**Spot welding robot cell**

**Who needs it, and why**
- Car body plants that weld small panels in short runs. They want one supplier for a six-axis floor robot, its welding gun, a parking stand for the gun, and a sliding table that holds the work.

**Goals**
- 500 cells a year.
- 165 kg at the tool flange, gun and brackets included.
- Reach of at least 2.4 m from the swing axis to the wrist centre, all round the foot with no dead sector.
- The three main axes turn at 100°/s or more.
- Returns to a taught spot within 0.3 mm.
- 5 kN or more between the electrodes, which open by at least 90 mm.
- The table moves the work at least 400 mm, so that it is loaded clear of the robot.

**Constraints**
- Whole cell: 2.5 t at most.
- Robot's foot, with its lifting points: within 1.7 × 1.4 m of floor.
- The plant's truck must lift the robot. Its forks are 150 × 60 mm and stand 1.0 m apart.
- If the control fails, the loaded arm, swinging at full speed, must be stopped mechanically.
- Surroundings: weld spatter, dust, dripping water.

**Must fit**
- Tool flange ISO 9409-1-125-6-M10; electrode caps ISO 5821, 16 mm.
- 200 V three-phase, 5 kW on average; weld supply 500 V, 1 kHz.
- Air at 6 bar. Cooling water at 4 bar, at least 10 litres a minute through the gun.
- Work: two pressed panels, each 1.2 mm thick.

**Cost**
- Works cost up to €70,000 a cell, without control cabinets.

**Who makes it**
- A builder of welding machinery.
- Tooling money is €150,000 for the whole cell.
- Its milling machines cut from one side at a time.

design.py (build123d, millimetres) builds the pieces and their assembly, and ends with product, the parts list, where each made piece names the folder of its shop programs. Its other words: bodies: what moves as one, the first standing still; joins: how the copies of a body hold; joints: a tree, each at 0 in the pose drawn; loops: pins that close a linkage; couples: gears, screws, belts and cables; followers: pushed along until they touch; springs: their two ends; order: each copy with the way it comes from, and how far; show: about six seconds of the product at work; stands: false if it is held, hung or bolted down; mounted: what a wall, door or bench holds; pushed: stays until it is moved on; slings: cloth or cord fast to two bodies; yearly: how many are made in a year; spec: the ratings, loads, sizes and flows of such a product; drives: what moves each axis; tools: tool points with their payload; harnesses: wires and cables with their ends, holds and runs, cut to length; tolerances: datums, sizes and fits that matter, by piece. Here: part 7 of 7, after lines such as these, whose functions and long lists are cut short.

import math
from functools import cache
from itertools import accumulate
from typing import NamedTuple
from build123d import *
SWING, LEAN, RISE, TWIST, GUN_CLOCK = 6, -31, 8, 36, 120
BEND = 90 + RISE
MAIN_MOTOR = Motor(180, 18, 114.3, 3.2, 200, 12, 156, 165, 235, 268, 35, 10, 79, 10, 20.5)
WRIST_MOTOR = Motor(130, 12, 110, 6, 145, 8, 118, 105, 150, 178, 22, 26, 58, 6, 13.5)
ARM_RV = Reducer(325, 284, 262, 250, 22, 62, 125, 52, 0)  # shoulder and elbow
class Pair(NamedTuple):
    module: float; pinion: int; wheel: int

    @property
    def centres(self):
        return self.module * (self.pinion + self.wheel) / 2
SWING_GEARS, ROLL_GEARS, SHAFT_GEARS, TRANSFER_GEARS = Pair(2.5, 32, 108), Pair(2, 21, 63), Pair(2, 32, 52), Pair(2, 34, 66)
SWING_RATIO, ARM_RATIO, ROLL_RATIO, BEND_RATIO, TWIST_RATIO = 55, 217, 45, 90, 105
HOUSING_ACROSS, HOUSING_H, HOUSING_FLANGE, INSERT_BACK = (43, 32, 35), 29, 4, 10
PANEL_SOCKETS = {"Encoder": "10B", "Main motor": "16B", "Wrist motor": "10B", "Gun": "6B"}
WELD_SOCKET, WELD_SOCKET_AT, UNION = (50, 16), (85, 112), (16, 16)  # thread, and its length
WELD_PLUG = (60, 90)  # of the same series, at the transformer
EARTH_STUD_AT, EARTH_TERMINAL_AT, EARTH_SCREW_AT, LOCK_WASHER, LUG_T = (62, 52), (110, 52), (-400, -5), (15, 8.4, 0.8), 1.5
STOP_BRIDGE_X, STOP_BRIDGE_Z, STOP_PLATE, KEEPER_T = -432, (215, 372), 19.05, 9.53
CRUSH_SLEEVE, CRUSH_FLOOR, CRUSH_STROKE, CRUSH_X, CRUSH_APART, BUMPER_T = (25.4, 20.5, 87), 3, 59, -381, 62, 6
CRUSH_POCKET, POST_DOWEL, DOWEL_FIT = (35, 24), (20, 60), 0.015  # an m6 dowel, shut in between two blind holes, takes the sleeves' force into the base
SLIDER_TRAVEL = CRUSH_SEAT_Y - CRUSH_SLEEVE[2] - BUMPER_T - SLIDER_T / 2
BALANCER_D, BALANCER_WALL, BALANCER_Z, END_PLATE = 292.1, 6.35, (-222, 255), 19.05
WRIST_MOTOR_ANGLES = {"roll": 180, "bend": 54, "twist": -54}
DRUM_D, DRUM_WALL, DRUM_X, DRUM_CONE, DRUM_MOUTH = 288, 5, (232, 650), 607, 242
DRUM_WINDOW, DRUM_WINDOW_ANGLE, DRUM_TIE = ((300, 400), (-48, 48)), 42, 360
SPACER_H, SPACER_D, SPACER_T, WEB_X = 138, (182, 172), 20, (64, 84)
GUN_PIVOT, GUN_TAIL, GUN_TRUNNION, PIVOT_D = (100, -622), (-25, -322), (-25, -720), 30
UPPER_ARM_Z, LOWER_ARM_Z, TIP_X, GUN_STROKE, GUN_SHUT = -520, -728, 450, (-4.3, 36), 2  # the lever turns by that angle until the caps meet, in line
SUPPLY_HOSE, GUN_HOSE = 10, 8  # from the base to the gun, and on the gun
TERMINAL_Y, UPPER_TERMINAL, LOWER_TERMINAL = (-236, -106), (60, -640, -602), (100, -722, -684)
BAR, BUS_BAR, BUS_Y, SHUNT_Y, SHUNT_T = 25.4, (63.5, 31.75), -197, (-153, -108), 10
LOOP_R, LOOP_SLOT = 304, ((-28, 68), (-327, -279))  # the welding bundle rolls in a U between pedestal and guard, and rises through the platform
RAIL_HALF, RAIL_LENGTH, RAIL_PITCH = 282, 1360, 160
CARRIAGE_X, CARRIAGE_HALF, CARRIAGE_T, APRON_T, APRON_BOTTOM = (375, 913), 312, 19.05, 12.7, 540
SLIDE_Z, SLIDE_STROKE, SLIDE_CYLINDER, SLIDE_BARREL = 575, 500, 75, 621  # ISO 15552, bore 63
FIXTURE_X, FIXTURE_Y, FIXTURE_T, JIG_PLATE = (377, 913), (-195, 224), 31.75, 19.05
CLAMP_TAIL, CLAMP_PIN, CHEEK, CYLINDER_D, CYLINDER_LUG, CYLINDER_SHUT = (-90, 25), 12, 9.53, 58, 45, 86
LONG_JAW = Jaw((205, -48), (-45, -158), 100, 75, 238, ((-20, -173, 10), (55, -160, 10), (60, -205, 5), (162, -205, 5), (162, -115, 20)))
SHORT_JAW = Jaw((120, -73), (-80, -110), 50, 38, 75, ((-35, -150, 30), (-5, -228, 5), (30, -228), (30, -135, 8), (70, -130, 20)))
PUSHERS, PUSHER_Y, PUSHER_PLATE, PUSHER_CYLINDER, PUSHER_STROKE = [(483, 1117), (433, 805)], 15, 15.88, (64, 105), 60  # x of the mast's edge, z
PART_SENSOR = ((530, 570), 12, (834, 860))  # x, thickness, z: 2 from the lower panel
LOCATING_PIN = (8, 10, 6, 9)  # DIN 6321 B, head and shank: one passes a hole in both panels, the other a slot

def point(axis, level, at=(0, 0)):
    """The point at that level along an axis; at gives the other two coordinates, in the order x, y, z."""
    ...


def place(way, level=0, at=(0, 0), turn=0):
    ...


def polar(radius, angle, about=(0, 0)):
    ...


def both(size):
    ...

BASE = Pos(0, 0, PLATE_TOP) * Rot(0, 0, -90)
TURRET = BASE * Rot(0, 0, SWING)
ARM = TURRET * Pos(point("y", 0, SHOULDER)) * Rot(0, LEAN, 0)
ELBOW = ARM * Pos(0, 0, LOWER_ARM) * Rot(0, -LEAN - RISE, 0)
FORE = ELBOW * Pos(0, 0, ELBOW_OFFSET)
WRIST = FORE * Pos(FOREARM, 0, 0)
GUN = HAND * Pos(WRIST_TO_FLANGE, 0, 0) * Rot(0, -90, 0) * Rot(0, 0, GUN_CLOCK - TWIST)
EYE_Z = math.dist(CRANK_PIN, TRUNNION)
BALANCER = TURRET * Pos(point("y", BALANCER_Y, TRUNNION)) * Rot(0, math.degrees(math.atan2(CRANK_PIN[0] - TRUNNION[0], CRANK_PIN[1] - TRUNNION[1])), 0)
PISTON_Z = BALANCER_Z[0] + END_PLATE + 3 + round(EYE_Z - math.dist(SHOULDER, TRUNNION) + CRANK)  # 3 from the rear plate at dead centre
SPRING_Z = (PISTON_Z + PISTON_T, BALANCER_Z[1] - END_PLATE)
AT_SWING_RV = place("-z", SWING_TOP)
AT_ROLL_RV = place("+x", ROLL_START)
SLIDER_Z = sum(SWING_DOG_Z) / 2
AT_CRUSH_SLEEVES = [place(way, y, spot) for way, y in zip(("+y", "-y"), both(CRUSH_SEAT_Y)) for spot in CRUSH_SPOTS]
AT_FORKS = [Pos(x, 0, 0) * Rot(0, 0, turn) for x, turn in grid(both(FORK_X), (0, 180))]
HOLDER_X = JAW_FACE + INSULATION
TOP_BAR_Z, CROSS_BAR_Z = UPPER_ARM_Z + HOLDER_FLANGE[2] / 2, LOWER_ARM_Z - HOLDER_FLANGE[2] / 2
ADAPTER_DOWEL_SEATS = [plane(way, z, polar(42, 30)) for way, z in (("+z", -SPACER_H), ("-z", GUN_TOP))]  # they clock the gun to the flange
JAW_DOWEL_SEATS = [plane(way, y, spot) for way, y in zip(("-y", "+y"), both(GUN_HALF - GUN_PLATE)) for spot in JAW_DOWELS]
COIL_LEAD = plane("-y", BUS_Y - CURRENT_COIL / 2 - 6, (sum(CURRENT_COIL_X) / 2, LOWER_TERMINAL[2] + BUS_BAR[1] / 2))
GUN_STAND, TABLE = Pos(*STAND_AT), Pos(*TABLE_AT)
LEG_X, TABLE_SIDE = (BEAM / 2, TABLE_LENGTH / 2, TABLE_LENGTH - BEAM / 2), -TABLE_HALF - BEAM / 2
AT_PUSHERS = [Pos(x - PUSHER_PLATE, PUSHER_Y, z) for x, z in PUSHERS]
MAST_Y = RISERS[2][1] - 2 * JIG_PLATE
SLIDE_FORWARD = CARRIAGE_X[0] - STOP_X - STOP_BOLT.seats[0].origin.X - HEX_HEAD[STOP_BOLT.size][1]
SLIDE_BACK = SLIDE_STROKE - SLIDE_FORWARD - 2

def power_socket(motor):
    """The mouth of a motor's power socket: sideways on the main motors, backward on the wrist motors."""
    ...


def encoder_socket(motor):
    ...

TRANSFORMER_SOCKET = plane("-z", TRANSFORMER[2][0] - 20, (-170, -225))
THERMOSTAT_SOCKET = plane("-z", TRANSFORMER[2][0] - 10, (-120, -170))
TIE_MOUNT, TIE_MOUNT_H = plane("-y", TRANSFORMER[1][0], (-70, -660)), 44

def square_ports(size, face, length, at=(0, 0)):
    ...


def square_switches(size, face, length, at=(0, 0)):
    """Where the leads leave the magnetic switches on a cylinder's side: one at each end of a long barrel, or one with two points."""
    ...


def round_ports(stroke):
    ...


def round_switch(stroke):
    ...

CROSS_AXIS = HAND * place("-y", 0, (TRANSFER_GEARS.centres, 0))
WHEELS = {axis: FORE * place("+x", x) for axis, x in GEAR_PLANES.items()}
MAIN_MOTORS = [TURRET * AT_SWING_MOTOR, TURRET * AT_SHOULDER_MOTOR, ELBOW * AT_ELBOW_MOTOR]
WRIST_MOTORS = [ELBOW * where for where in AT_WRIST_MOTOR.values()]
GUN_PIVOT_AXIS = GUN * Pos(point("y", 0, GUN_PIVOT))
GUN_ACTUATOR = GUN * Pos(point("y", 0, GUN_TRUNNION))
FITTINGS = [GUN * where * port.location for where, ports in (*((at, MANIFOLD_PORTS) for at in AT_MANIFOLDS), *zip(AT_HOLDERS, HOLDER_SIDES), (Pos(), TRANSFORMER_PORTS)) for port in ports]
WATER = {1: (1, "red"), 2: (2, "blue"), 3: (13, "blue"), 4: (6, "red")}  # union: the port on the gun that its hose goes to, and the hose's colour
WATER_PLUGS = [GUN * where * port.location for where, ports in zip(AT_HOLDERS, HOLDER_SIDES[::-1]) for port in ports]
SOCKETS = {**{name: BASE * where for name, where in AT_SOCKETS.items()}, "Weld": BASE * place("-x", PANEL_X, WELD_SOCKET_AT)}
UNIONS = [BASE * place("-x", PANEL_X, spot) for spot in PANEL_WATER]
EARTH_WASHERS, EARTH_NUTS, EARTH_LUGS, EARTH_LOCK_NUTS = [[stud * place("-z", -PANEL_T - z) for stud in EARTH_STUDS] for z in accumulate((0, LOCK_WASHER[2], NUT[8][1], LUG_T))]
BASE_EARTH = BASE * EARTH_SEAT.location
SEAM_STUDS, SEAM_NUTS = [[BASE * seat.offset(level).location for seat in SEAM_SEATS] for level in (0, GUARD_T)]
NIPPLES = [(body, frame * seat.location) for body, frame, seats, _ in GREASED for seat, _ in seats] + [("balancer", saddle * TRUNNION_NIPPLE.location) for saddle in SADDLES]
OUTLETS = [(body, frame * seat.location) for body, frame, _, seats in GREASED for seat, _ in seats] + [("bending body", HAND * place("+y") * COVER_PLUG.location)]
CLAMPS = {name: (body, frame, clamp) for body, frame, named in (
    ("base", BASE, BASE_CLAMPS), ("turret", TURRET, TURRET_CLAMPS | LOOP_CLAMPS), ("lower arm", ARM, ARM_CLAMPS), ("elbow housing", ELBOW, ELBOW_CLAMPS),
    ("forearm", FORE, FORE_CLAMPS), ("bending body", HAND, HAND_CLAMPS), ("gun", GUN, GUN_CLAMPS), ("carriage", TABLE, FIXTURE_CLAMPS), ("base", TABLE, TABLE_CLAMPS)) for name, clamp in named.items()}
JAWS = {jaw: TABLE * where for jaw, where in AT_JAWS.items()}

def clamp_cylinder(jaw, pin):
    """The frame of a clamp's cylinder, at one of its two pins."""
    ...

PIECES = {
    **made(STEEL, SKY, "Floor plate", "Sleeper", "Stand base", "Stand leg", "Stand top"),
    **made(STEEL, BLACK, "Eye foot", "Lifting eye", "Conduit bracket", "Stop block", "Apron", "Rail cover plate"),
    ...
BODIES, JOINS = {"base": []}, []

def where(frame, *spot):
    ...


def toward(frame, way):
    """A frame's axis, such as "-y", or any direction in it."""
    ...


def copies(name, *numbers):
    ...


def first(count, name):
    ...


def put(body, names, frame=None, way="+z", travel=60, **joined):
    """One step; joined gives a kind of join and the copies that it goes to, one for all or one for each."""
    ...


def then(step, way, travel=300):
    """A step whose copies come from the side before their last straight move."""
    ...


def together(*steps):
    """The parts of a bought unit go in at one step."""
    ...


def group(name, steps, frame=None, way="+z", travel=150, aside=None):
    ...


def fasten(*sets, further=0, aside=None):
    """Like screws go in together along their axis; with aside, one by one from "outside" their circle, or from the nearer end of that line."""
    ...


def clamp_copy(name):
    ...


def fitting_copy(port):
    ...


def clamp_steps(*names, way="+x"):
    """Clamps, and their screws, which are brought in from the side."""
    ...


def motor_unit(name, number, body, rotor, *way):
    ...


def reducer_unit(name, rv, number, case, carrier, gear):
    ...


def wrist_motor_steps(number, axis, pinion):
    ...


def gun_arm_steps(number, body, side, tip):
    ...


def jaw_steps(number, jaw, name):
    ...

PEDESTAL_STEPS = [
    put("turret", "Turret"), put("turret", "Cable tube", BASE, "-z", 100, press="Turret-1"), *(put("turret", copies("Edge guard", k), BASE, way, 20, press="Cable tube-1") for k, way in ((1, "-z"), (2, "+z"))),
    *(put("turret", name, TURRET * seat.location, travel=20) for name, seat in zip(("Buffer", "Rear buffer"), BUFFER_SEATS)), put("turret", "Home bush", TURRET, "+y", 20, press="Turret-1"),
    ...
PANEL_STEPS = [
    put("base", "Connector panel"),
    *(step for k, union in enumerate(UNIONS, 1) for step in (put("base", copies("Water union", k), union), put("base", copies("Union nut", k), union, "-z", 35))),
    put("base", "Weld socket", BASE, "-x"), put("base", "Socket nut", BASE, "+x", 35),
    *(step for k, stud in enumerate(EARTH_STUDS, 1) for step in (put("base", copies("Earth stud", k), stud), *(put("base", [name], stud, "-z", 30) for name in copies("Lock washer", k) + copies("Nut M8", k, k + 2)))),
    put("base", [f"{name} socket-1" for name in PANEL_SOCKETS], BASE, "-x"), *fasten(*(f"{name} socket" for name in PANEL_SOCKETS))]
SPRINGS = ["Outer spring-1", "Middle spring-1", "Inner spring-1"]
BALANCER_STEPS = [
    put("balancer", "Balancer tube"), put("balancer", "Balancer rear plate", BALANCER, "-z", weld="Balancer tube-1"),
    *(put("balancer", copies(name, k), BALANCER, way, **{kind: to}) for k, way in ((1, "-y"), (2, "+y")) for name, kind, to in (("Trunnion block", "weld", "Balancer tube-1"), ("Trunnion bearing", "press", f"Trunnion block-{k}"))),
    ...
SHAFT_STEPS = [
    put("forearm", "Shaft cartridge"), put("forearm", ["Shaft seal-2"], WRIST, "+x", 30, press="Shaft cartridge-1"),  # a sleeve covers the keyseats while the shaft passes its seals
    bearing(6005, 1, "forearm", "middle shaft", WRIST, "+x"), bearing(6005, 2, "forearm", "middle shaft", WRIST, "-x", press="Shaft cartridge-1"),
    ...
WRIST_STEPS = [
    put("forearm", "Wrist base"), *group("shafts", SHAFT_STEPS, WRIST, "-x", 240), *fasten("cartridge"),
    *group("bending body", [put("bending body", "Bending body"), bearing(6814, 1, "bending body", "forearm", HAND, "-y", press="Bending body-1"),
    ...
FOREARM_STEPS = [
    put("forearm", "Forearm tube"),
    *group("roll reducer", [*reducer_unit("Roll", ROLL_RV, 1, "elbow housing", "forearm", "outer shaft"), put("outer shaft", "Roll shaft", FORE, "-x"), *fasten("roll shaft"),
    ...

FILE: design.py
GUN_STEPS = [
    put("gun", "Gun side plate"), put("gun", "Gun bush", GUN, "+y", press="Gun side plate-1"),
    *group("fixed jaw", [put("gun", "Fixed jaw"), *(put("gun", copies("Jaw dowel", k), seat.location, press="Fixed jaw-1") for k, seat in enumerate(JAW_DOWEL_SEATS, 1))], GUN, "+y"),
    *fasten("jaw left"), put("gun", "Pivot shaft", GUN, "-y", 220), put("gun", "Pivot collar", GUN, "+y", 180),
    put("gun", ["Transformer-1", "Transformer face-1", "Upper terminal-1", "Lower terminal-1"], GUN, "-y"), *fasten("transformer"), put("gun", "Tie mount", GUN, "-y"), put("gun", "Weld plug", GUN, "-z", 20),
    *group("gun lever", [put("gun lever", "Gun lever"), *(put("gun lever", [f"Pivot bush-{k}", f"Gun bush-{k + 2}"], GUN, way, press="Gun lever-1") for k, way in ((1, "-y"), (2, "+y"))),
                         together(put("gun actuator", "Gun actuator", GUN, "-z", 100), put("gun actuator rod", "Gun actuator rod")), put("gun actuator rod", "Tail pin", GUN, "-y", 90, press="Gun actuator rod-1"),
                         put("gun actuator rod", ["Small end washer-4"], GUN, "+y"), *fasten("tail pin")], GUN, "+y"),
    put("gun", ["Pivot collar-2"], GUN, "+y", 80),
    *group("side plate", [put("gun", ["Gun side plate-2"]), put("gun", ["Gun bush-2"], GUN, "-y", press="Gun side plate-2")], GUN, "+y"), *fasten("jaw right"),
    put("gun", ["Large end washer-2"], GUN, "+y"), *fasten("pivot"), put("gun", "Gun top plate", GUN), *fasten("top plate"), *fasten("side plate"),
    put("gun", ["Edge block-1", "Rest lug-1"], GUN, "-x"), *fasten("edge block", "rest lug", further=10),
    *group("gun adapter", [put("gun", "Gun adapter"), *(put("gun", copies("Adapter dowel", k), GUN * seat.location, press="Gun adapter-1") for k, seat in enumerate(ADAPTER_DOWEL_SEATS, 1))], GUN), *fasten("adapter foot", further=4, aside="outside"),
    *gun_arm_steps(2, "gun", "Lower", "+z"), *gun_arm_steps(1, "gun lever", "Upper", "-z"),
    put("gun", "Cross bar", GUN, "-z"), *fasten("cross bar"), *group("bus bar", [put("gun", "Bus bar"), put("gun", "Current coil", GUN, "+x", clamp="Bus bar-1")], GUN, "-y", 120), *fasten("bus bar"), put("gun lever", "Top bar", GUN), *fasten("top bar"),
    put("gun", "Water manifold", GUN), put("gun", ["Water manifold-2"], GUN, "-z"), *fasten("manifolds"),
    *(put("gun lever" if k in (9, 10) else "gun", [fitting_copy(k)], port, travel=10) for k, port in enumerate(FITTINGS, 1)),
    *(put("gun lever" if k <= 2 else "gun", copies("Water plug", k), port, travel=10) for k, port in enumerate(WATER_PLUGS, 1)),
    put("gun", "Shunt", GUN, "+x", 180), put("gun lever", "Shunt plate", GUN, "+x", 20), put("gun", ["Shunt plate-2"], GUN, travel=20), *fasten("shunt foot", "shunt top")]
TABLE_STEPS = [
    put("base", "Long beam"), put("base", first(2, "Cross beam"), TABLE, "+y", weld="Long beam-1"), put("base", ["Long beam-2"], TABLE, "+y", weld="Cross beam-1"),
    put("base", first(6, "Table leg"), TABLE, "-z", weld=copies("Long beam", 1, 1, 1, 2, 2, 2)),
    put("base", first(4, "Long brace"), TABLE, "-z", 460, weld=copies("Table leg", 1, 6, 4, 3)), put("base", first(2, "End brace"), TABLE, "-z", 460, weld=copies("Table leg", 1, 3)),
    put("base", first(6, "Table foot"), TABLE, "-z", weld=first(6, "Table leg")), put("base", "Clamp plate", TABLE, "+y", weld="Table leg-5"), *clamp_steps("leg", way=None),
    put("base", first(2, "Rail pad") + ["Stop pad-1"], TABLE, weld=first(2, "Long beam") + ["Cross beam-1"]), put("base", "End wall", TABLE, travel=100, weld="Long beam-1")]
POSTS = ["Stop post-1", "Left stop post-1"]
UPRIGHTS = [*first(3, "Riser upright"), "Anvil post-1"]
FIXTURE_STEPS = [
    put("carriage", "Fixture plate"), *clamp_steps("fixture"),
    *(step for k, upright in enumerate(UPRIGHTS, 1) for step in group(f"riser {k}", [
        put("carriage", copies("Riser foot", k)), put("carriage", [upright], TABLE, weld=f"Riser foot-{k}"), put("carriage", copies("Riser gusset", k), TABLE, travel=240, weld=f"Riser foot-{k}")], TABLE)),
    put("carriage", first(4, "Jack block"), TABLE), *fasten("jack blocks", "jacks", "risers"),
    *group("mast", [put("carriage", "Mast"), put("carriage", first(2, "Pusher bracket"), TABLE, "-x", weld="Mast-1"), put("carriage", "Part sensor", TABLE, "-y"), *fasten("part sensor")], TABLE),
    put("carriage", "Long blade", TABLE, travel=150), *group("short blade", [put("carriage", "Blade pad"), put("carriage", "Short blade", TABLE, "+x", weld="Blade pad-1")], TABLE), *fasten("long blade", "blades"),
    *(together(put("carriage", copies("Pusher cylinder", k), TABLE, "-x", 120), put(body, copies("Pusher rod", k))) for k, body in ((1, "upper pusher"), (2, "lower pusher"))),
    *fasten("pusher cylinders", further=10, aside=(0, -1, 0)), put("upper pusher", ["Pusher-1"], TABLE, "+x"), put("lower pusher", ["Pusher-2"], TABLE, "+x"),
    put("carriage", first(2, "Anvil"), TABLE, "+y", 20), *fasten("anvils"), put("carriage", first(2, "Locating pin"), TABLE, travel=15, press=["Long blade-1", "Short blade-1"]),
    *(then(put("carriage", f"{side} work panel", TABLE, travel=LOCATING_PIN[1]), (0, 1, 0)) for side in ("Lower", "Upper")), *jaw_steps(1, LONG_JAW, "Long"), *jaw_steps(2, SHORT_JAW, "Short")]
ORDER = [
    put("base", first(2, "Sleeper")), put("base", "Floor plate", BASE, weld="Sleeper-1"),
    *(step for k in (1, 2) for step in group(f"lifting eye {k}", [put("base", copies("Eye foot", k)), put("base", copies("Lifting eye", k), BASE, weld=f"Eye foot-{k}")], BASE)), *fasten("lifting eyes"),
    put("base", first(2, "Base dowel"), BASE, press="Floor plate-1"), *group("pedestal", PEDESTAL_STEPS, BASE), *fasten("anchors", further=40, aside="outside"), *(then(put("base", copies("Fork bracket", k), BASE, travel=10), toward(BASE * fork, "+y")) for k, fork in enumerate(AT_FORKS, 1)), *fasten("fork brackets", further=4, aside=toward(BASE, "+x")),
    *group("swing motor", [motor_unit("Main", 1, "turret", "swing rotor"), put("swing rotor", "Swing pinion", BASE, "-z"), put("swing rotor", "Large end washer", BASE, "-z"), *fasten("swing pinion")], BASE, travel=170), *fasten("swing motor"),
    *group("shoulder reducer", reducer_unit("Arm", ARM_RV, 1, "turret", "lower arm", "shoulder rotor"), TURRET, "-y"), *fasten("shoulder case"),
    motor_unit("Main", 2, "turret", "shoulder rotor", TURRET, "+y", 150), *fasten("shoulder motor", "shoulder input"), put("lower arm", "Hub cap", TURRET, "-y", 20, press="Arm reducer carrier-1"),
    put("lower arm", "Lower arm", TURRET, "-y", 100), *fasten("shoulder carrier"), put("lower arm", ["Home bush-2"], TURRET, "+y", 20, press="Lower arm-1"),
    *group("balancer", BALANCER_STEPS, BALANCER, "-z", 600), put("balancer", first(2, "Trunnion washer"), TURRET, travel=150), put("turret", "Trunnion pin", TURRET, "+y", 70), put("turret", ["Trunnion pin-2"], TURRET, "-y", 70), *fasten("trunnions"),
    put("lower arm", first(2, "Eye spacer"), ARM, "-z", 150), put("lower arm", "Crank pin", TURRET, "-y", 80), *fasten("crank pin"),
    *group("elbow", [put("elbow housing", "Elbow housing"), *group("elbow reducer", reducer_unit("Arm", ARM_RV, 2, "elbow housing", "lower arm", "elbow rotor"), TURRET, "-y"), *fasten("elbow case"),
                     motor_unit("Main", 3, "elbow housing", "elbow rotor", TURRET, "+y", 250), *fasten("elbow motor", "elbow input"),
                     put("lower arm", ["Hub cap-2"], TURRET, "-y", 20, press="Arm reducer carrier-2")], TURRET, "+y"), *fasten("elbow carrier"),
    *group("forearm", FOREARM_STEPS, FORE, "+x"), *fasten("roll case", further=12, aside=toward(FORE, "+y")),
    *wrist_motor_steps(1, "roll", "Roll pinion-1"), *wrist_motor_steps(2, "bend", "Shaft pinion-1"), *wrist_motor_steps(3, "twist", "Shaft pinion-2"), *fasten("wrist motors"),
    *(put(body, copies("Grease nipple", k), seat, travel=10) for k, (body, seat) in enumerate(NIPPLES[1:], 2) if body != "balancer"),
    *(put(body, copies("Grease plug", k), seat, travel=10) for k, (body, seat) in enumerate(OUTLETS, 1)),
    put("gun", "Tool dowel", GUN, "-z", press="Tool flange-1"), put("gun", "Crank spacer", GUN, "-z"), *fasten("tool", further=SPACER_H), *group("gun", GUN_STEPS, GUN, "-z"), *fasten("adapter top", further=4, aside="outside"),
    put("base", ["Lock washer-3"], BASE, travel=140), put("base", "Earth screw", BASE, travel=140),
    *clamp_steps("arm low", "arm high", "shelf", "gearbox", "disc", "forearm", "wrist"), *clamp_steps("spacer", way="-x"),
    *fasten("guard", further=30, aside=(0, 0, 1)), put("base", "Seam strip", BASE, "+x"), *(put("base", copies("Nut M6", k), nut, travel=15) for k, nut in enumerate(SEAM_NUTS, 1)),  # until now the guard could be spread at its seam, to lay the welding harness
    *group("connector panel", PANEL_STEPS, BASE, "-x"),
    *group("battery cover", [put("base", "Battery cover"), put("base", first(4, "Standoff"), BASE, "-z"), put("base", "Battery board", BASE, "-z"), *fasten("board")], BASE, travel=50), *fasten("battery cover"),
    *group("swing stop", [put("base", "Stop bridge"), *(put("base", [post], BASE, way, weld="Stop bridge-1") for post, way in zip(POSTS, ("-y", "+y"))), put("base", first(2, "Post dowel"), BASE, "-z", press=POSTS),
                          *(put("base", copies("Crush sleeve", k), BASE * at, travel=CRUSH_POCKET[1] + 10) for k, at in enumerate(AT_CRUSH_SLEEVES, 1)), *fasten("crush sleeves", further=CRUSH_SLEEVE[2]),
                          *(put("base", copies("Stop bumper", k), BASE * at, travel=15, press=f"Crush sleeve-{k}") for k, at in enumerate(AT_CRUSH_SLEEVES, 1)),
                          *group("slider", [put("swing stop", "Stop slider"), put("swing stop", "Slider flange", BASE, "-x", weld="Stop slider-1")], BASE, "+x"),
                          put("swing stop", "Slider keeper", BASE, "-x"), *fasten("keeper")], BASE, travel=POST_DOWEL[1] / 2, aside=toward(BASE, "-x")), *fasten("stop posts", further=162, aside=toward(BASE, "+y")),
    put("forearm", "Drum disc", FORE, "+y", 100), put("forearm", "Notched drum disc", FORE, "-y", 100), *fasten("drum discs", further=4, aside="outside"),
    put("elbow housing", "Drum half", FORE, "+y", 170), put("elbow housing", ["Drum half-2"], FORE, "-y", 170), *fasten("drum", "drum lugs"),
    *group("gun stand", [put("base", "Stand base"), put("base", first(4, "Stand leg"), TABLE, weld="Stand base-1"), put("base", "Stand top", TABLE, weld="Stand leg-1")], TABLE),
    *group("table", TABLE_STEPS, TABLE), put("base", first(2, "Guide rail"), TABLE), *fasten("rails"), put("carriage", first(4, "Guide block"), TABLE, "-x", 920),
    put("base", first(2, "Stop block"), TABLE), *fasten("stop blocks"), put("base", first(2, "Nut M16"), TABLE, "+x"), *fasten("stop bolts"),
    put("carriage", "Carriage", TABLE), *fasten("guide blocks"), put("carriage", "Apron", TABLE, travel=100), *fasten("apron"),
    *group("slide cylinder", [together(put("base", "Slide cylinder"), put("carriage", "Slide rod")), put("carriage", "Slide rod nut", TABLE, "-x")], TABLE, "+x", 480), *fasten("slide cylinder", further=10, aside=(0, 0, 1)),
    put("base", first(3, "Bellows"), TABLE, travel=120), put("carriage", first(3, "Bellows strip"), TABLE), put("base", copies("Bellows strip", 4, 5, 6), TABLE), *fasten("front strips", "rear strips"),
    put("base", first(2, "Rail cover plate"), TABLE, "-x"), *fasten("rail cover plates"), put("base", first(2, "Rail cover"), TABLE, travel=120),
    put("base", first(2, "Rail cover strip"), TABLE), put("carriage", copies("Rail cover strip", 3, 4), TABLE), *fasten("rail covers, front", "rail covers, rear"),
    put("carriage", "Striker", TABLE), *fasten("striker", "striker bolt"), put("base", first(2, "Guard standoff"), TABLE, "-y"),
    *group("fixture", FIXTURE_STEPS, TABLE), *fasten("fixture plate", further=12, aside="outside"), put("base", "Yellow guard", TABLE, "-y"), *fasten("yellow guard"), put("base", "Cable tray", TABLE, "-x", 200), *fasten("tray"),
    *group("terminal box", [put("base", "Terminal box"), put("base", "Terminal box end", TABLE, "-z", weld="Terminal box-1"), put("base", ["Terminal box end-2"], TABLE, weld="Terminal box-1"),
                            put("base", first(2, "Cable gland"), TABLE, "+x"), put("base", first(2, "Gland nut"), TABLE, "-x", 20), put("base", first(2, "Wiring duct") + first(2, "Terminal strip"), TABLE, "-y", 150), *fasten("terminal rows", further=60)], TABLE, "-y"),
    *fasten("terminal box")]
JOINS += [
    ["Floor plate-1", "Sleeper-2", "weld"], ["Cross sleeve-1", "Bending body-1", "press"], ["Upper gun arm-1", "Arm holder-1", "clamp"], ["Lower gun arm-1", "Arm holder-2", "clamp"],
    ["Bearing 6814 inner-1", "Wrist journal-1", "glue"],
    ["Long beam-2", "Cross beam-2", "weld"], ["End wall-1", "Long beam-2", "weld"], *(["Stand top-1", leg, "weld"] for leg in copies("Stand leg", 2, 3, 4)),
    *([brace, leg, "weld"] for brace, leg in zip(first(4, "Long brace") + first(2, "End brace"), copies("Table leg", 2, 5, 5, 2, 6, 4))), *([f"Riser gusset-{k}", upright, "weld"] for k, upright in enumerate(UPRIGHTS, 1))]


# ---- Motion
def hinge(name, on, moves, frame, way, span=None, drawn=0):
    return {"name": name, "type": "hinge", "on": on, "moves": moves, "at": where(frame), "axis": toward(frame, way), **({"range": [end - drawn for end in span]} if span else {})}


def slide(*sizes):
    return {**hinge(*sizes), "type": "slide"}


def shaft(body, on, frame, way):
    return hinge(body, on, body, frame, way)


def pin(one, other, frame):
    return {"between": [one, other], "at": where(frame), "axis": toward(frame, "+y")}


def geared(follows, drive, ratio, *between, **more):
    return {"follows": follows, "drive": drive, "ratio": -ratio.wheel / ratio.pinion if isinstance(ratio, Pair) else ratio, "between": list(between), **more}


def reduced(follows, drive, ratio, name, number=1):
    return geared(follows, drive, ratio, f"{name} reducer input-{number}", f"{name} reducer carrier-{number}", unit=True)


def servo(joint, name, number, rated, peak, speed, **more):
    return {"joint": joint, "by": [f"{name} motor stator-{number}", f"{name} motor rotor-{number}"], "rated": rated, "peak": peak, "speed": speed, "brake": True, **more}


def air(joint, name, number, bore):
    force = math.pi * bore ** 2 / 4
    return {"joint": joint, "by": [f"{name} cylinder-{number}", f"{name} rod-{number}"], "rated": round(0.5 * force), "peak": round(0.6 * force), "speed": 300}


def on_y(frame, spot):
    return frame * Pos(point("y", 0, spot))


NAMED_JAWS = {"long clamp": LONG_JAW, "short clamp": SHORT_JAW}

JOINTS = [
    hinge("swing", "base", "turret", TURRET * AT_SWING_RV, "-z", both(180), SWING),
    hinge("shoulder", "turret", "lower arm", ARM, "+y", (-60, 76), LEAN),
    hinge("elbow", "lower arm", "elbow housing", ELBOW, "-y", (-82, 170), RISE + LEAN),  # from square to the lower arm; as that leans, -142.5 to 230 from level
    hinge("roll", "elbow housing", "forearm", FORE * AT_ROLL_RV, "+z", both(205)),  # the three wrist ranges are those with the welding harness fitted
    hinge("bend", "forearm", "bending body", WRIST, "+y", both(120), BEND),
    hinge("twist", "bending body", "gun", GUN, "-z", both(180), TWIST),
    shaft("swing centre gear", "turret", TURRET * AT_SWING_RV, "-z"), shaft("swing rotor", "turret", MAIN_MOTORS[0], "-z"),
    shaft("shoulder rotor", "turret", ARM, "+y"), shaft("elbow rotor", "elbow housing", ELBOW, "-y"),
    *(shaft(f"{axis} rotor", "elbow housing", motor, "+z") for axis, motor in zip(WRIST_MOTOR_ANGLES, WRIST_MOTORS)),
    shaft("outer shaft", "elbow housing", WHEELS["roll"], "+z"), shaft("middle shaft", "forearm", WRIST, "+x"), shaft("inner shaft", "forearm", WRIST, "+x"),
    shaft("bend input", "forearm", WRIST, "+y"), shaft("journal shaft", "forearm", WRIST, "+y"), shaft("cross shaft", "bending body", CROSS_AXIS, "-z"), shaft("twist input", "bending body", GUN, "-z"),
    slide("swing stop", "base", "swing stop", BASE * Pos(STOP_BRIDGE_X + STOP_PLATE / 2, 0, SLIDER_Z + STOP_PLATE / 2), "+y", both(SLIDER_TRAVEL)),
    hinge("balancer", "turret", "balancer", BALANCER, "+y", (-40, 40)), slide("balancer rod", "balancer", "balancer rod", BALANCER, "+z", (BALANCER_Z[0] + END_PLATE - PISTON_Z, 154)),
    slide("gun", "gun actuator", "gun actuator rod", GUN_ACTUATOR, "-z", GUN_STROKE),  # ends where new caps meet; the rod has 8 more, for the arms' flex and the caps' wear
    hinge("gun lever", "gun", "gun lever", GUN_PIVOT_AXIS, "-y", (-3, 20)), hinge("gun actuator", "gun", "gun actuator", GUN_ACTUATOR, "-y", (-3, 20)),
    slide("slide", "base", "carriage", TABLE * Pos(CARRIAGE_X[1], 0, SLIDE_Z), "+x", (-SLIDE_FORWARD, SLIDE_BACK)),
    *(joint for name, jaw in NAMED_JAWS.items() for joint in (
        slide(f"{name} rod", f"{name} cylinder", f"{name} rod", clamp_cylinder(jaw, CLAMP_TAIL), "-z", (0, jaw.opening)),
        hinge(name, "carriage", name, JAWS[jaw], "-y", (0, 60)), hinge(f"{name} cylinder", "carriage", f"{name} cylinder", on_y(JAWS[jaw], jaw.lug), "+y", both(20)))),
    *(slide(name, "carriage", name, TABLE * at, "-x", (0, PUSHER_STROKE)) for name, at in zip(("upper pusher", "lower pusher"), AT_PUSHERS))]
# The wrist's trains pass through the axes before them: the controller turns the bend motor with the roll too, and the twist motor with roll and bend.
# Each couple gives only the share of its own axis
COUPLES = [
    reduced("swing centre gear", "swing", -SWING_RATIO, "Swing"), geared("swing rotor", "swing centre gear", SWING_GEARS, "Swing pinion-1", "Swing wheel-1"),
    reduced("shoulder rotor", "shoulder", ARM_RATIO, "Arm"), reduced("elbow rotor", "elbow", -ARM_RATIO, "Arm", 2),
    reduced("outer shaft", "roll", ROLL_RATIO, "Roll"), geared("roll rotor", "outer shaft", ROLL_GEARS, "Roll pinion-1", "Roll shaft-1"),
    geared("bend input", "bend", -BEND_RATIO, "Bend reducer input-1", "Bend reducer case-1", unit=True), geared("middle shaft", "bend input", 1, "Bend mitre-1", "Driven bend mitre-1"), geared("bend rotor", "middle shaft", SHAFT_GEARS, "Shaft pinion-1", "Bend wheel-1"),
    reduced("twist input", "twist", TWIST_RATIO, "Twist"), geared("cross shaft", "twist input", 1, "Twist mitre-3", "Twist mitre-4"),
    geared("journal shaft", "cross shaft", -TRANSFER_GEARS.pinion / TRANSFER_GEARS.wheel, "Transfer wheel-1", "Transfer pinion-1"),
    geared("inner shaft", "journal shaft", -1, "Twist mitre-1", "Twist mitre-2"), geared("twist rotor", "inner shaft", SHAFT_GEARS, "Shaft pinion-2", "Twist wheel-1")]
# Each rating is the motor's torque times the ratio at 85%, or the reducer's own where that is less. With 165 kg at the flange the elbow holds 3400 Nm at most,
# and the shoulder, helped by its balancer, 3900 Nm.
DRIVES = [
    servo("swing", "Main", 1, 3780, 9800, 110), servo("shoulder", "Main", 2, 4420, 12250, 110), servo("elbow", "Main", 3, 4420, 12250, 110),
    servo("roll", "Wrist", 1, 950, 2450, 175), servo("bend", "Wrist", 2, 1000, 2500, 150, **{"with": "roll"}),
    servo("twist", "Wrist", 3, 490, 1200, 240, **{"with": "bend"}),  # it turns with the roll too
    {"joint": "gun", "by": ["Gun actuator-1", "Gun actuator rod-1"], "rated": 17000, "peak": 22000, "speed": 150, "brake": True},
    air("slide", "Slide", 1, 63), air("long clamp rod", "Long clamp", 1, 50), air("short clamp rod", "Short clamp", 1, 50), air("upper pusher", "Pusher", 1, 50), air("lower pusher", "Pusher", 2, 50)]
AXES = ["swing", "shoulder", "elbow", *WRIST_MOTOR_ANGLES]
TAUGHT = {"home": (0, 0, 0, 0, 0, 0), "above": (60, 12, 3, 20, -23, 118), "ready": (69.5, 35, 9.6, -1.8, -26.5, 142),
          "first spot": (65.32, 37.37, 12.81, -1.68, -25.74, 137.82), "second spot": (66.31, 37.37, 12.81, -1.71, -25.71, 138.81)}


def move(seconds, pose=None, **joints):
    return {"move": {**dict(zip(AXES, TAUGHT.get(pose, ()))), **{name.replace("_", " "): value for name, value in joints.items()}}, "seconds": seconds}


WELD = [move(0.3, gun=-3), move(0.25, gun=14)]  # the caps stop as they reach the sheets
# The slide carries the work in against its stop bolts, where the air holds it while the robot welds, and then back to the far end for unloading.
SHOW = [move(1.4, "above", gun=30, slide=-SLIDE_FORWARD), move(0.7, "ready"), move(0.4, "first spot"), *WELD, move(0.25, "second spot"), *WELD, move(0.4, "ready", gun=30),
        move(0.7, "above", long_clamp_rod=LONG_JAW.opening, short_clamp_rod=SHORT_JAW.opening, upper_pusher=PUSHER_STROKE, lower_pusher=PUSHER_STROKE), move(1.8, "home", gun=0, slide=SLIDE_BACK)]

# ---- Wiring. The controller and the weld timer stand in cabinets of their own; everything ends at the connector panel.
# The breakers are in those cabinets: 30 A before the amplifiers, and 80 A with an earth leakage trip before the weld inverter. No lead fits another's socket.
# Encoder socket: 5 V, 0.2 A and a serial pair for each encoder, from the servo board; the battery board's J1 gives each 3.6 V to keep its count.
# Main motor socket: 200 V three-phase from three servo amplifiers, on 8 mm2. At 0.83 Nm/A a motor takes 22 A without end to hold the full load at full reach, 29 A while
#     it moves at its rated torque and 87 A for a second. Each brake has 24 V, 1 A from the brake board. The stop button opens the amplifiers' contactor and drops the brakes.
#     Each motor's U, V, W and PE fill one 40 A module (pins 1 to 4, 5 to 8, 9 to 12); the three brakes share the 16 A module (13 to 18).
# Wrist motor socket: the same from three more amplifiers, on 2.5 mm2, 10 A at rated torque.
# Gun socket: the seventh amplifier, 200 V, 6 A, with brake and encoder; and the 24 V loop of the transformer's thermostat, which stops the weld timer.
#     The battery board's J2 feeds this encoder's backup cores at pins 11 and 12. Pins 15 and 16 take the current coil's signal to the weld timer.
# Weld socket: 500 V, 1 kHz from the weld inverter, 110 A while it welds and 50 A in the mean, on sheathed cores. Its 25 mm2 earth runs unbroken to the transformer.
# Earth stud 2, outside: the works' earth lead. The panel is bare under both studs, and a 16 mm2 strap goes on from stud 1 to the base.
# Unions 1 to 4: cooling water, out and back for each gun arm; the lower arm's passes the transformer first.
def way_of(frame, *spots):
    return [where(frame, *spot) for spot in spots]


def end(on, by, frame, exit=None, **more):
    return {"on": on, "by": by, "at": where(frame), "out": toward(frame, "+z"), **({"exit": exit} if exit else {}), **more}


def clamped(name, bore=0):
    _, frame, clamp = CLAMPS[name]
    return {"by": clamp_copy(name), "at": where(frame * clamp.place, 0, *clamp.centres[bore]), "along": toward(frame * clamp.place, "+x")}


def breakout(frame, spot, along, **more):
    return {"at": where(frame, *spot), "along": toward(frame, along), **more}


def run(start, length, spots, finish, cover=None):
    via = [start, length, *spots, finish]
    return {"via": via, "cover": cover} if cover else via


def cable(kind, socket, first_pin, axis, plug, cores, to_pin=1):
    return {"kind": kind, "from": socket, "to": f"{axis} {plug}",
            "cores": [[net if "BAT" in net else f"{axis} {net}", str(first_pin + k), str(to_pin + k), colour, amps] for k, (net, colour, amps) in enumerate(cores)]}


def power_cores(amps):
    return [("U", "red", amps), ("V", "white", amps), ("W", "black", amps), ("PE", "green-yellow", 0)]


BRAKE_CORES, BACKUP_CORES = [("BRAKE+", "brown", 1), ("BRAKE-", "blue", 1)], [("BAT", "orange", 0), ("BAT0", "brown", 0)]
SUPPLY_CORES, DATA_CORES = [("5V", "red", 0.2), ("0V", "black", 0.2)], [("DATA+", "blue", 0), ("DATA-", "white", 0)]


def single_cores(size, socket, first_pin, axis, plug, cores, to_pin=1):
    return [[net, f"{socket}.{one}", f"{axis} {plug}.{other}", f"{size} {colour}", amps] for net, one, other, colour, amps in cable(size, socket, first_pin, axis, plug, cores, to_pin)["cores"]]


def motor_wires(k, axis):
    """Loose fine-stranded cores, which bear 650 degrees of twist a metre; the swing asks 450."""
    socket, mm2, amps = ("main motors", 8, 22) if k < 3 else ("wrist motors", 2.5, 10)
    return [*single_cores(f"{mm2} mm2 flex 600 V", socket, 1 + 4 * (k % 3), axis, "power", power_cores(amps)), *single_cores("1 mm2 flex 600 V", socket, 13 + 2 * (k % 3), axis, "power", BRAKE_CORES, 5),
            *single_cores("AWG22 flex", "encoders", 1 + 4 * k, axis, "encoder", SUPPLY_CORES), *single_cores("AWG24 flex", "battery", 1 + 2 * k, axis, "encoder", BACKUP_CORES, 5)]


def motor_ends(axis, name, number, motor, frame, power_exit, encoder_exit):
    return {f"{axis} power": end(f"{name} motor stator-{number}", "M40 6" if motor is MAIN_MOTOR else "M23 6", frame * power_socket(motor).location, power_exit, keyed=f"insert turned for the {axis}"),
            f"{axis} encoder": end(f"{name} motor encoder-{number}", "M17 6", frame * encoder_socket(motor).location, encoder_exit, keyed=f"insert turned for the {axis}")}


def panel_end(name, pins, amps, mm2):
    """The harness ends in crimp contacts, which are pushed into the socket's insert."""
    back = INSERT_BACK if name in PANEL_SOCKETS else WELD_SOCKET[1]
    return end("Connector panel-1", f"heavy-duty {pins}", SOCKETS[name] * place("-z", -back), drawn=f"{name} socket-1", amps=amps, mm2=mm2, keyed="its own housing or insert", fitted_in_place=True)


def fitting(number):
    return end(fitting_copy(number), "fitting", FITTINGS[number - 1] * Pos(0, 0, 24))


def gun_hose(name, start, length, spots, finish):
    return {"name": name, "after": fitting_copy(len(FITTINGS)), "ends": {"start": fitting(start), "finish": fitting(finish)}, "runs": [run("start", length, way_of(GUN, *spots), "finish")],
            "cables": [{"kind": f"green PU hose {GUN_HOSE}x6", "d": GUN_HOSE, "from": "start", "to": "finish"}]}


INSIDE_PANEL = place("-z", -UNION[1])
ARM_HARNESS = {
    "name": "Motors and encoders", "after": clamp_copy("spacer"),
    "ends": {"encoders": panel_end("Encoder", 42, 10, 2.5), "main motors": panel_end("Main motor", 18, 40, 10), "wrist motors": panel_end("Wrist motor", 18, 16, 4),
             "battery": {"board": "Battery board-1", "ref": "J1"},
             **motor_ends("swing", "Main", 1, MAIN_MOTOR, MAIN_MOTORS[0], toward(TURRET, "-x"), toward(TURRET, "-x")),
             **motor_ends("shoulder", "Main", 2, MAIN_MOTOR, MAIN_MOTORS[1], toward(TURRET, "+y"), toward(TURRET, "-z")),
             **motor_ends("elbow", "Main", 3, MAIN_MOTOR, MAIN_MOTORS[2], toward(ELBOW, "+z"), toward(ELBOW, "+z")),
             **{name: plug for k, axis in enumerate(WRIST_MOTOR_ANGLES) for down in [toward(ELBOW, (0, -0.6 if axis != "twist" else 0, -1))]
                for name, plug in motor_ends(axis, "Wrist", k + 1, WRIST_MOTOR, WRIST_MOTORS[k], toward(ELBOW, (0, 1, -0.3 - k)), down).items()}},
    "holds": {"base": clamped("base"), "turret": clamped("motors"), "deck": clamped("deck"), "arm low": clamped("arm low", 1), "arm high": clamped("arm high", 1), "gearbox": clamped("gearbox"),
              "swing fork": breakout(TURRET, (-215, 265, 440), (0.3, 0.6, 0.7)), "shoulder fork": breakout(TURRET, (70, 320, 490), "+x"), "wrist fork": breakout(ELBOW, (-160, -75, 160), (-0.3, 1, -0.3))},
    "runs": [run("encoders", 250, way_of(BASE, (-400, -112, 60), (-375, -65, 60), (-385, -20, 66)), "base", "tape"), run("main motors", 250, [], "base", "ties"), run("wrist motors", 225, [], "base", "ties"),
             run("battery", 300, way_of(BASE, (-372, -125, 85), (-400, -110, 50), (-375, -45, 55)), "base", "tape"),
             run("base", 850, way_of(BASE, (-150, 8, 55), (-50, 18, 60), (0, 24, 150), (5, 26, 320), (-30, 40, 400), (-110, 55, 415)), "turret", "sleeve"),
             run("turret", 290, way_of(TURRET, (-275, 110, 400), (-262, 205, 405)), "swing fork", "sleeve"), run("swing fork", 320, way_of(TURRET, (-120, 315, 480)), "shoulder fork", "white spiral"),
             run("swing fork", 340, way_of(TURRET, (-220, 230, 560), (-230, 110, 575)), "swing power", "sleeve"), run("swing fork", 390, way_of(TURRET, (-190, 250, 590), (-185, 130, 668)), "swing encoder", "sleeve"),
             run("shoulder fork", 205, [], "shoulder power", "white spiral"), run("shoulder fork", 215, [], "shoulder encoder", "white spiral"),
             run("base", 830, way_of(BASE, (-150, -12, 55), (-45, -15, 60), (5, -15, 150), (5, -15, 320), (3, -50, 398), (0, -120, 412)), "deck", "sleeve"),
             run("deck", 960, way_of(TURRET, (20, -320, 410), (200, -375, 490), (290, -360, 640), (200, -340, 790)), "arm low", "grey sleeve"),
             run("arm low", 364, [], "arm high", "grey sleeve"),
             run("arm high", 900, way_of(ELBOW, (110, -345, -180), (240, -370, 20), (335, -300, 180), (275, -200, 250)), "gearbox", "grey sleeve"),
             run("gearbox", 385, way_of(ELBOW, (20, -185, 245), (-90, -160, 215)), "wrist fork", "sleeve"),
             *(run("wrist fork", length, [], f"{axis} {plug}", "sleeve") for axis, lengths in zip(AXES[2:], ((305, 355), (230, 125), (335, 225), (290, 190))) for plug, length in zip(("power", "encoder"), lengths))],
    "wires": [wire for k, axis in enumerate(AXES) for wire in motor_wires(k, axis)],
    "cables": [cable("2x0.14 screened robot cable", "encoders", 3 + 4 * k, axis, "encoder", DATA_CORES, 3) for k, axis in enumerate(AXES)]}
# Angles and levels of the loop in the guard: it leaves along the base and comes back under the platform. Its bend rolls round at half the swing's speed, in a spiral wrap that takes the wear.
ROLLING_LOOP = [(100, 64), (45, 66), (22, 165), (45, 260), (95, 262), (140, 262)]
WELD_HARNESS = {
    "name": "Welding", "after": clamp_copy("spacer"),
    "ends": {"gun": panel_end("Gun", 26, 16, 4), "weld": panel_end("Weld", 3, 150, 25), "battery": {"board": "Battery board-1", "ref": "J2"},
             "transformer": end("Transformer-1", "heavy-duty 3", GUN * TRANSFORMER_SOCKET.offset(WELD_PLUG[1]).location, drawn="Weld plug-1", amps=150, mm2=25, keyed="its own housing", fitted_in_place=True),
             "weld coil": end("Current coil-1", "lead", GUN * COIL_LEAD.location), "weld thermostat": end("Transformer-1", "M12 4", GUN * THERMOSTAT_SOCKET.location),
             "gun power": end("Gun actuator-1", "M23 6", GUN_ACTUATOR * place("-y", -150, (5, -222))), "gun encoder": end("Gun actuator-1", "M17 6", GUN_ACTUATOR * place("-y", -190, (-10, -135))),
             **{f"union {k}": end(f"Water union-{k}", "fitting", UNIONS[k - 1] * INSIDE_PANEL) for k in WATER}, **{f"water {k}": fitting(number) for k, (number, _) in WATER.items()}},
    "holds": {**{name: clamped(name) for name in ("loop foot", "loop head", "skirt", "platform", "arm low", "arm high", "shelf", "disc", "forearm", "wrist", "spacer")},
              "drum": breakout(FORE, (DRUM_TIE, DRUM_D / 2 + 20, 0), "+z", tie="Drum half-1", after="Drum half-1"), "gun fork": breakout(GUN, TIE_MOUNT.offset(TIE_MOUNT_H + 20).origin, "-z", tie="Tie mount-1"),
              "hose fork": breakout(GUN, (-15, -400, -790), (0.3, -1, -0.1))},
    "runs": [run("gun", 335, [], "loop foot", "ties"), run("weld", 290, [], "loop foot"), *(run(f"union {k}", 285, [], "loop foot") for k in WATER),
             run("battery", 260, way_of(BASE, (-385, -30, 95), (-365, 30, 115), (-410, 25, 130)), "gun", "twisted"),
             run("loop foot", 1670, way_of(BASE, *((*polar(LOOP_R, angle), z) for angle, z in ROLLING_LOOP)), "loop head", "spiral"),
             run("loop head", 293, [], "skirt", "sleeve"), run("skirt", 340, way_of(TURRET, (-60, -298, 260), (20, -303, 300)), "platform", "sleeve"),
             run("platform", 940, way_of(TURRET, (240, -305, 365), (360, -340, 470), (440, -345, 640), (300, -345, 780), (200, -338, 870)), "arm low", "ties"),
             run("arm low", 364, [], "arm high", "ties"),
             run("arm high", 1120, way_of(ELBOW, (125, -345, -200), (140, -360, -45), (280, -350, 70), (400, -310, 140), (435, -210, 130), (385, -90, 70)), "shelf", "ties"),
             run("shelf", 290, way_of(ELBOW, (365, 140, 75), (362, 170, 160)), "drum", "grey sleeve"),
             run("drum", 800, way_of(FORE, (365, 140, 75), (365, 62, 105), (365, -30, 112), (385, -105, 45), (450, -110, -25), (540, -100, -10)), "disc", "grey sleeve"),
             run("disc", 284, [], "forearm", "grey sleeve"),
             run("forearm", 520, way_of(WRIST, (-170, -170, -10), (-20, -200, 20)), "wrist", "sleeve"),
             run("wrist", 970, way_of(WRIST, (25, -160, -208), (20, -165, -365), (-50, -165, -430), (-170, -140, -410), (-240, -50, -320)) + way_of(GUN, (0, 80, -67)), "spacer", "sleeve"),
             run("spacer", 715, way_of(GUN, (-15, -215, -78), (-45, -275, -150), (-60, -290, -283), (-60, -315, -454)), "gun fork", "grey sleeve"),
             run("gun fork", 860, way_of(GUN, (-60, -370, -850), (-70, -405, -1060), (-150, -320, -1080), (-170, -230, -950)), "transformer", "sleeve"),
             run("gun fork", 350, way_of(GUN, (-50, -315, -890)), "gun power"), run("gun fork", 300, way_of(GUN, (-55, -335, -815)), "gun encoder"),
             run("gun fork", 182, [], "hose fork", "ties"), run("hose fork", 830, way_of(GUN, (60, -587, -819), (60, -645, -750), (60, -470, -580), (45, -300, -485)), "water 1"),
             run("hose fork", 790, way_of(GUN, (45, -560, -815), (45, -610, -745), (45, -450, -595), (20, -280, -480)), "water 2"),
             run("gun fork", 760, way_of(GUN, (-30, -440, -830), (-10, -470, -950), (-30, -380, -970), (-85, -265, -890)), "water 3"),
             run("gun fork", 345, way_of(GUN, (-80, -300, -840), (-105, -230, -880)), "weld thermostat"), run("gun fork", 390, way_of(GUN, (-20, -340, -775), (80, -335, -730), (118, -300, -675)), "weld coil"),
             run("gun fork", 895, way_of(GUN, (10, -470, -820), (90, -568, -940), (90, -473, -964), (70, -320, -900)), "water 4")],
    "wires": [["weld PE", "weld.3", "transformer.3", "25 mm2 flex 600 V green-yellow", 0], *([net, f"battery.{k}", f"gun.{10 + k}", f"AWG24 flex {colour}"] for k, (net, colour, _) in enumerate(BACKUP_CORES, 1))],
    "cables": [*({"kind": "1x25 robot cable", "from": "weld", "to": "transformer", "cores": [[f"weld {phase}", str(k), str(k), "black", 50]]} for k, phase in enumerate("UV", 1)),
               cable("6x1 robot cable", "gun", 1, "gun", "power", power_cores(6) + BRAKE_CORES), cable("6x0.34 screened robot cable", "gun", 7, "gun", "encoder", SUPPLY_CORES + DATA_CORES + BACKUP_CORES),
               cable("2x0.25 robot cable", "gun", 13, "weld", "thermostat", [("HOT+", "brown", 0.02), ("HOT-", "blue", 0.02)]), cable("2x0.14 screened robot cable", "gun", 15, "weld", "coil", [("COIL+", "white", 0), ("COIL-", "black", 0)]),
               *({"kind": f"{colour} PU hose {SUPPLY_HOSE}x7.5", "d": SUPPLY_HOSE, "from": f"union {k}", "to": f"water {k}"} for k, (_, colour) in WATER.items())]}
EARTH_STRAP = {
    "name": "Earth strap", "after": "Earth screw-1",
    "ends": {"panel": end("Earth stud-1", "ring M8", EARTH_LUGS[0], out=toward(BASE, "-y"), row=toward(BASE, "+x")),
             "base": end("Earth screw-1", "ring M8", BASE_EARTH * Pos(0, 0, LOCK_WASHER[2]), out=toward(BASE, "-x"), row=toward(BASE, "+z"))},
    "runs": [run("panel", 115, [], "base")], "wires": [["PE", "panel", "base", "16 mm2 flex green-yellow", 0]]}
GUN_HOSES = [
    gun_hose("Upper arm, water in", 3, 265, [(150, -220, -565), (155, -160, -520)], 9), gun_hose("Upper arm, water out", 4, 205, [(130, -185, -580), (150, -135, -545)], 10),
    gun_hose("Lower arm, water in", 7, 170, [(115, -165, -731), (148, -110, -728)], 11), gun_hose("Lower arm, water out", 8, 205, [(120, -200, -728), (130, -140, -708)], 12),
    gun_hose("Transformer, water out", 14, 220, [(-50, -230, -830), (25, -200, -830)], 5)]
AIR_PORTS = {  # cylinder: its frame, its two ports, the hold that they lead to, the way there and the two lengths
    "Long clamp cylinder-1": (clamp_cylinder(LONG_JAW, LONG_JAW.lug), round_ports(LONG_JAW.stroke), "fixture", [(670, -400, 690), (600, -230, 680), (545, -70, 700), (575, 20, 700), (600, 100, 670)], (870, 770)),
    "Short clamp cylinder-1": (clamp_cylinder(SHORT_JAW, SHORT_JAW.lug), round_ports(SHORT_JAW.stroke), "fixture", [(1020, 60, 800), (880, 15, 730), (700, 20, 700), (660, 75, 690), (610, 115, 668)], (790, 690)),
    **{f"Pusher cylinder-{k}": (TABLE * at, square_ports(PUSHER_CYLINDER[0], 0, -PUSHER_CYLINDER[1]), "pusher fork", [(400, 90, at.position.Z + 80)], lengths) for k, at, lengths in zip((1, 2), AT_PUSHERS, ((530, 535), (245, 215)))},
    "Slide cylinder-1": (TABLE, square_ports(SLIDE_CYLINDER, RAIL_LENGTH + JIG_PLATE, SLIDE_BARREL, (0, SLIDE_Z)), "leg", [(1440, 110, 600), (1400, 200, 420), (1050, 370, 360)], (1020, 1450))}
SLIDE_SWITCHES = square_switches(SLIDE_CYLINDER, RAIL_LENGTH + JIG_PLATE, SLIDE_BARREL, (0, SLIDE_Z))
SWITCHES = {  # switch: its cylinder, where its lead leaves, the lead's length, and what it tells
    "long clamp": ("Long clamp cylinder-1", round_switch(LONG_JAW.stroke), 780, ("shut", "open")), "short clamp": ("Short clamp cylinder-1", round_switch(SHORT_JAW.stroke), 735, ("shut", "open")),
    **{f"pusher {k}": (f"Pusher cylinder-{k}", *square_switches(PUSHER_CYLINDER[0], 0, -PUSHER_CYLINDER[1]), length, ("out", "back")) for k, length in ((1, 535), (2, 230))},
    "slide front": ("Slide cylinder-1", SLIDE_SWITCHES[0], 935, ("there",)), "slide rear": ("Slide cylinder-1", SLIDE_SWITCHES[1], 1440, ("there",))}


def sensor_lead(number, name, signals):
    cores = zip(("24V", "0V", *signals), ("brown", "blue", "black", "white"))
    return cable(f"{2 + len(signals)}x0.14 robot cable", "valves", 4 * number + 1, name, "switch", [(net, colour, 0.02) for net, colour in cores])


# 6 bar and the 24 V inputs are those of the cell's valve cabinet. The robot enters only with the slide at its stop, the work there and all four clamps shut
AIR_HARNESS = {
    "name": "Air and sensors",
    "ends": {"valves": {"by": "open", "at": where(TABLE, LEG_X[1], 470, 20), "out": [0, -1, 0]},
             **{f"{name} {side}": end(name, "fitting", frame * port.location) for name, (frame, ports, *_) in AIR_PORTS.items() for side, port in zip("AB", ports)},
             **{f"{name} switch": end(cylinder, "lead", AIR_PORTS[cylinder][0] * lead.location) for name, (cylinder, lead, *_) in SWITCHES.items()},
             "work switch": end("Part sensor-1", "lead", TABLE * place("-x", PART_SENSOR[0][0], (MAST_Y - PART_SENSOR[1] / 2, sum(PART_SENSOR[2]) / 2)))},
    "holds": {"fixture": clamped("fixture"), "leg": clamped("leg"), "pusher fork": breakout(TABLE, (420, 125, 790), "-z")},
    "runs": [run("valves", 275, [], "leg", "sleeve"), run("leg", 835, way_of(TABLE, (850, 420, 420), (700, 480, 600), (610, 350, 675)), "fixture", "sleeve"),
             run("fixture", 320, way_of(TABLE, (560, 130, 670), (450, 125, 690)), "pusher fork", "sleeve"), run("work switch", 290, way_of(TABLE, (440, 45, 900), (415, 100, 890)), "pusher fork"),
             *(run(f"{name} {side}", length, way_of(TABLE, *spots), hold) for name, (_, _, hold, spots, lengths) in AIR_PORTS.items() for side, length in zip("AB", lengths)),
             *(run(f"{name} switch", length, way_of(TABLE, *AIR_PORTS[cylinder][3]), AIR_PORTS[cylinder][2]) for name, (cylinder, _, length, _) in SWITCHES.items())],
    "cables": [*({"kind": "black PU hose 6x4", "d": 6, "from": "valves", "to": f"{name} {side}"} for name in AIR_PORTS for side in "AB"),
               sensor_lead(0, "work", ("there",)), *(sensor_lead(k, name, signals) for k, (name, (*_, signals)) in enumerate(SWITCHES.items(), 1))]}
FLOWS = [{"of": "water", "bar": 4, "in": where(inlet, 0, 0, 20), "out": where(outlet, 0, 0, 20)} for inlet, outlet in (FITTINGS[8:10], FITTINGS[10:12])]  # through each gun arm to its cap and back

product = {
    "name": "Six-axis spot welding robot, 165 kg, in its cell",
    "yearly": 500,
    "pieces": PIECES,
    "bodies": BODIES,
    "joins": JOINS,
    "tolerances": {"together": [["Gun side plate", "Fixed jaw"]]},  # both plates are screwed to the jaw, on a mandrel in the pivot bores; the dowel holes are reamed through, and the three marked as a set
    "joints": JOINTS,
    "loops": [pin("balancer rod", "lower arm", BALANCER * Pos(0, 0, EYE_Z)), pin("gun actuator rod", "gun lever", on_y(GUN, GUN_TAIL)),
              *(pin(f"{name} rod", name, on_y(JAWS[jaw], CLAMP_TAIL)) for name, jaw in NAMED_JAWS.items())],
    "couples": COUPLES,
    "followers": [{"joint": "swing stop", "between": ["Stop slider-1", "Turret-1"], "pushed": True}],
    "springs": [{"copy": spring, "from": ["balancer rod", where(BALANCER, 0, 0, SPRING_Z[0])], "to": ["balancer", where(BALANCER, 0, 0, SPRING_Z[1])]} for spring in SPRINGS]
               + [{"copy": "Shunt-1", "from": ["gun", where(GUN, 25, sum(SHUNT_Y) / 2, UPPER_TERMINAL[2] + SHUNT_T / 2)], "to": ["gun lever", where(GUN, HOLDER_X + BAR + SHUNT_T / 2, sum(SHUNT_Y) / 2, TOP_BAR_Z + BAR)]}],  # limp foils, with no force
    "slings": [[bellows, "base", "carriage"] for bellows in first(3, "Bellows") + first(2, "Rail cover")],  # they fold, but never pull taut
    "drives": DRIVES,
    "harnesses": [ARM_HARNESS, WELD_HARNESS, EARTH_STRAP, *GUN_HOSES, AIR_HARNESS],
    "tools": [{"on": "Tool flange-1", "at": where(GUN), "payload_kg": 165}],  # the 115 kg of spacer and gun are part of this load, not on top of it
    "order": ORDER,
    "show": SHOW,
    "stands": False,
    "mounted": [*first(2, "Sleeper"), "Stand base-1", *first(6, "Table foot")],
    "spec": {"grams": 2_090_000, "volts": 200, "watts": 5000, "flows": FLOWS},  # the robot's 1100 kg, and an estimate for the gun, floor plate, stand and slide table
}
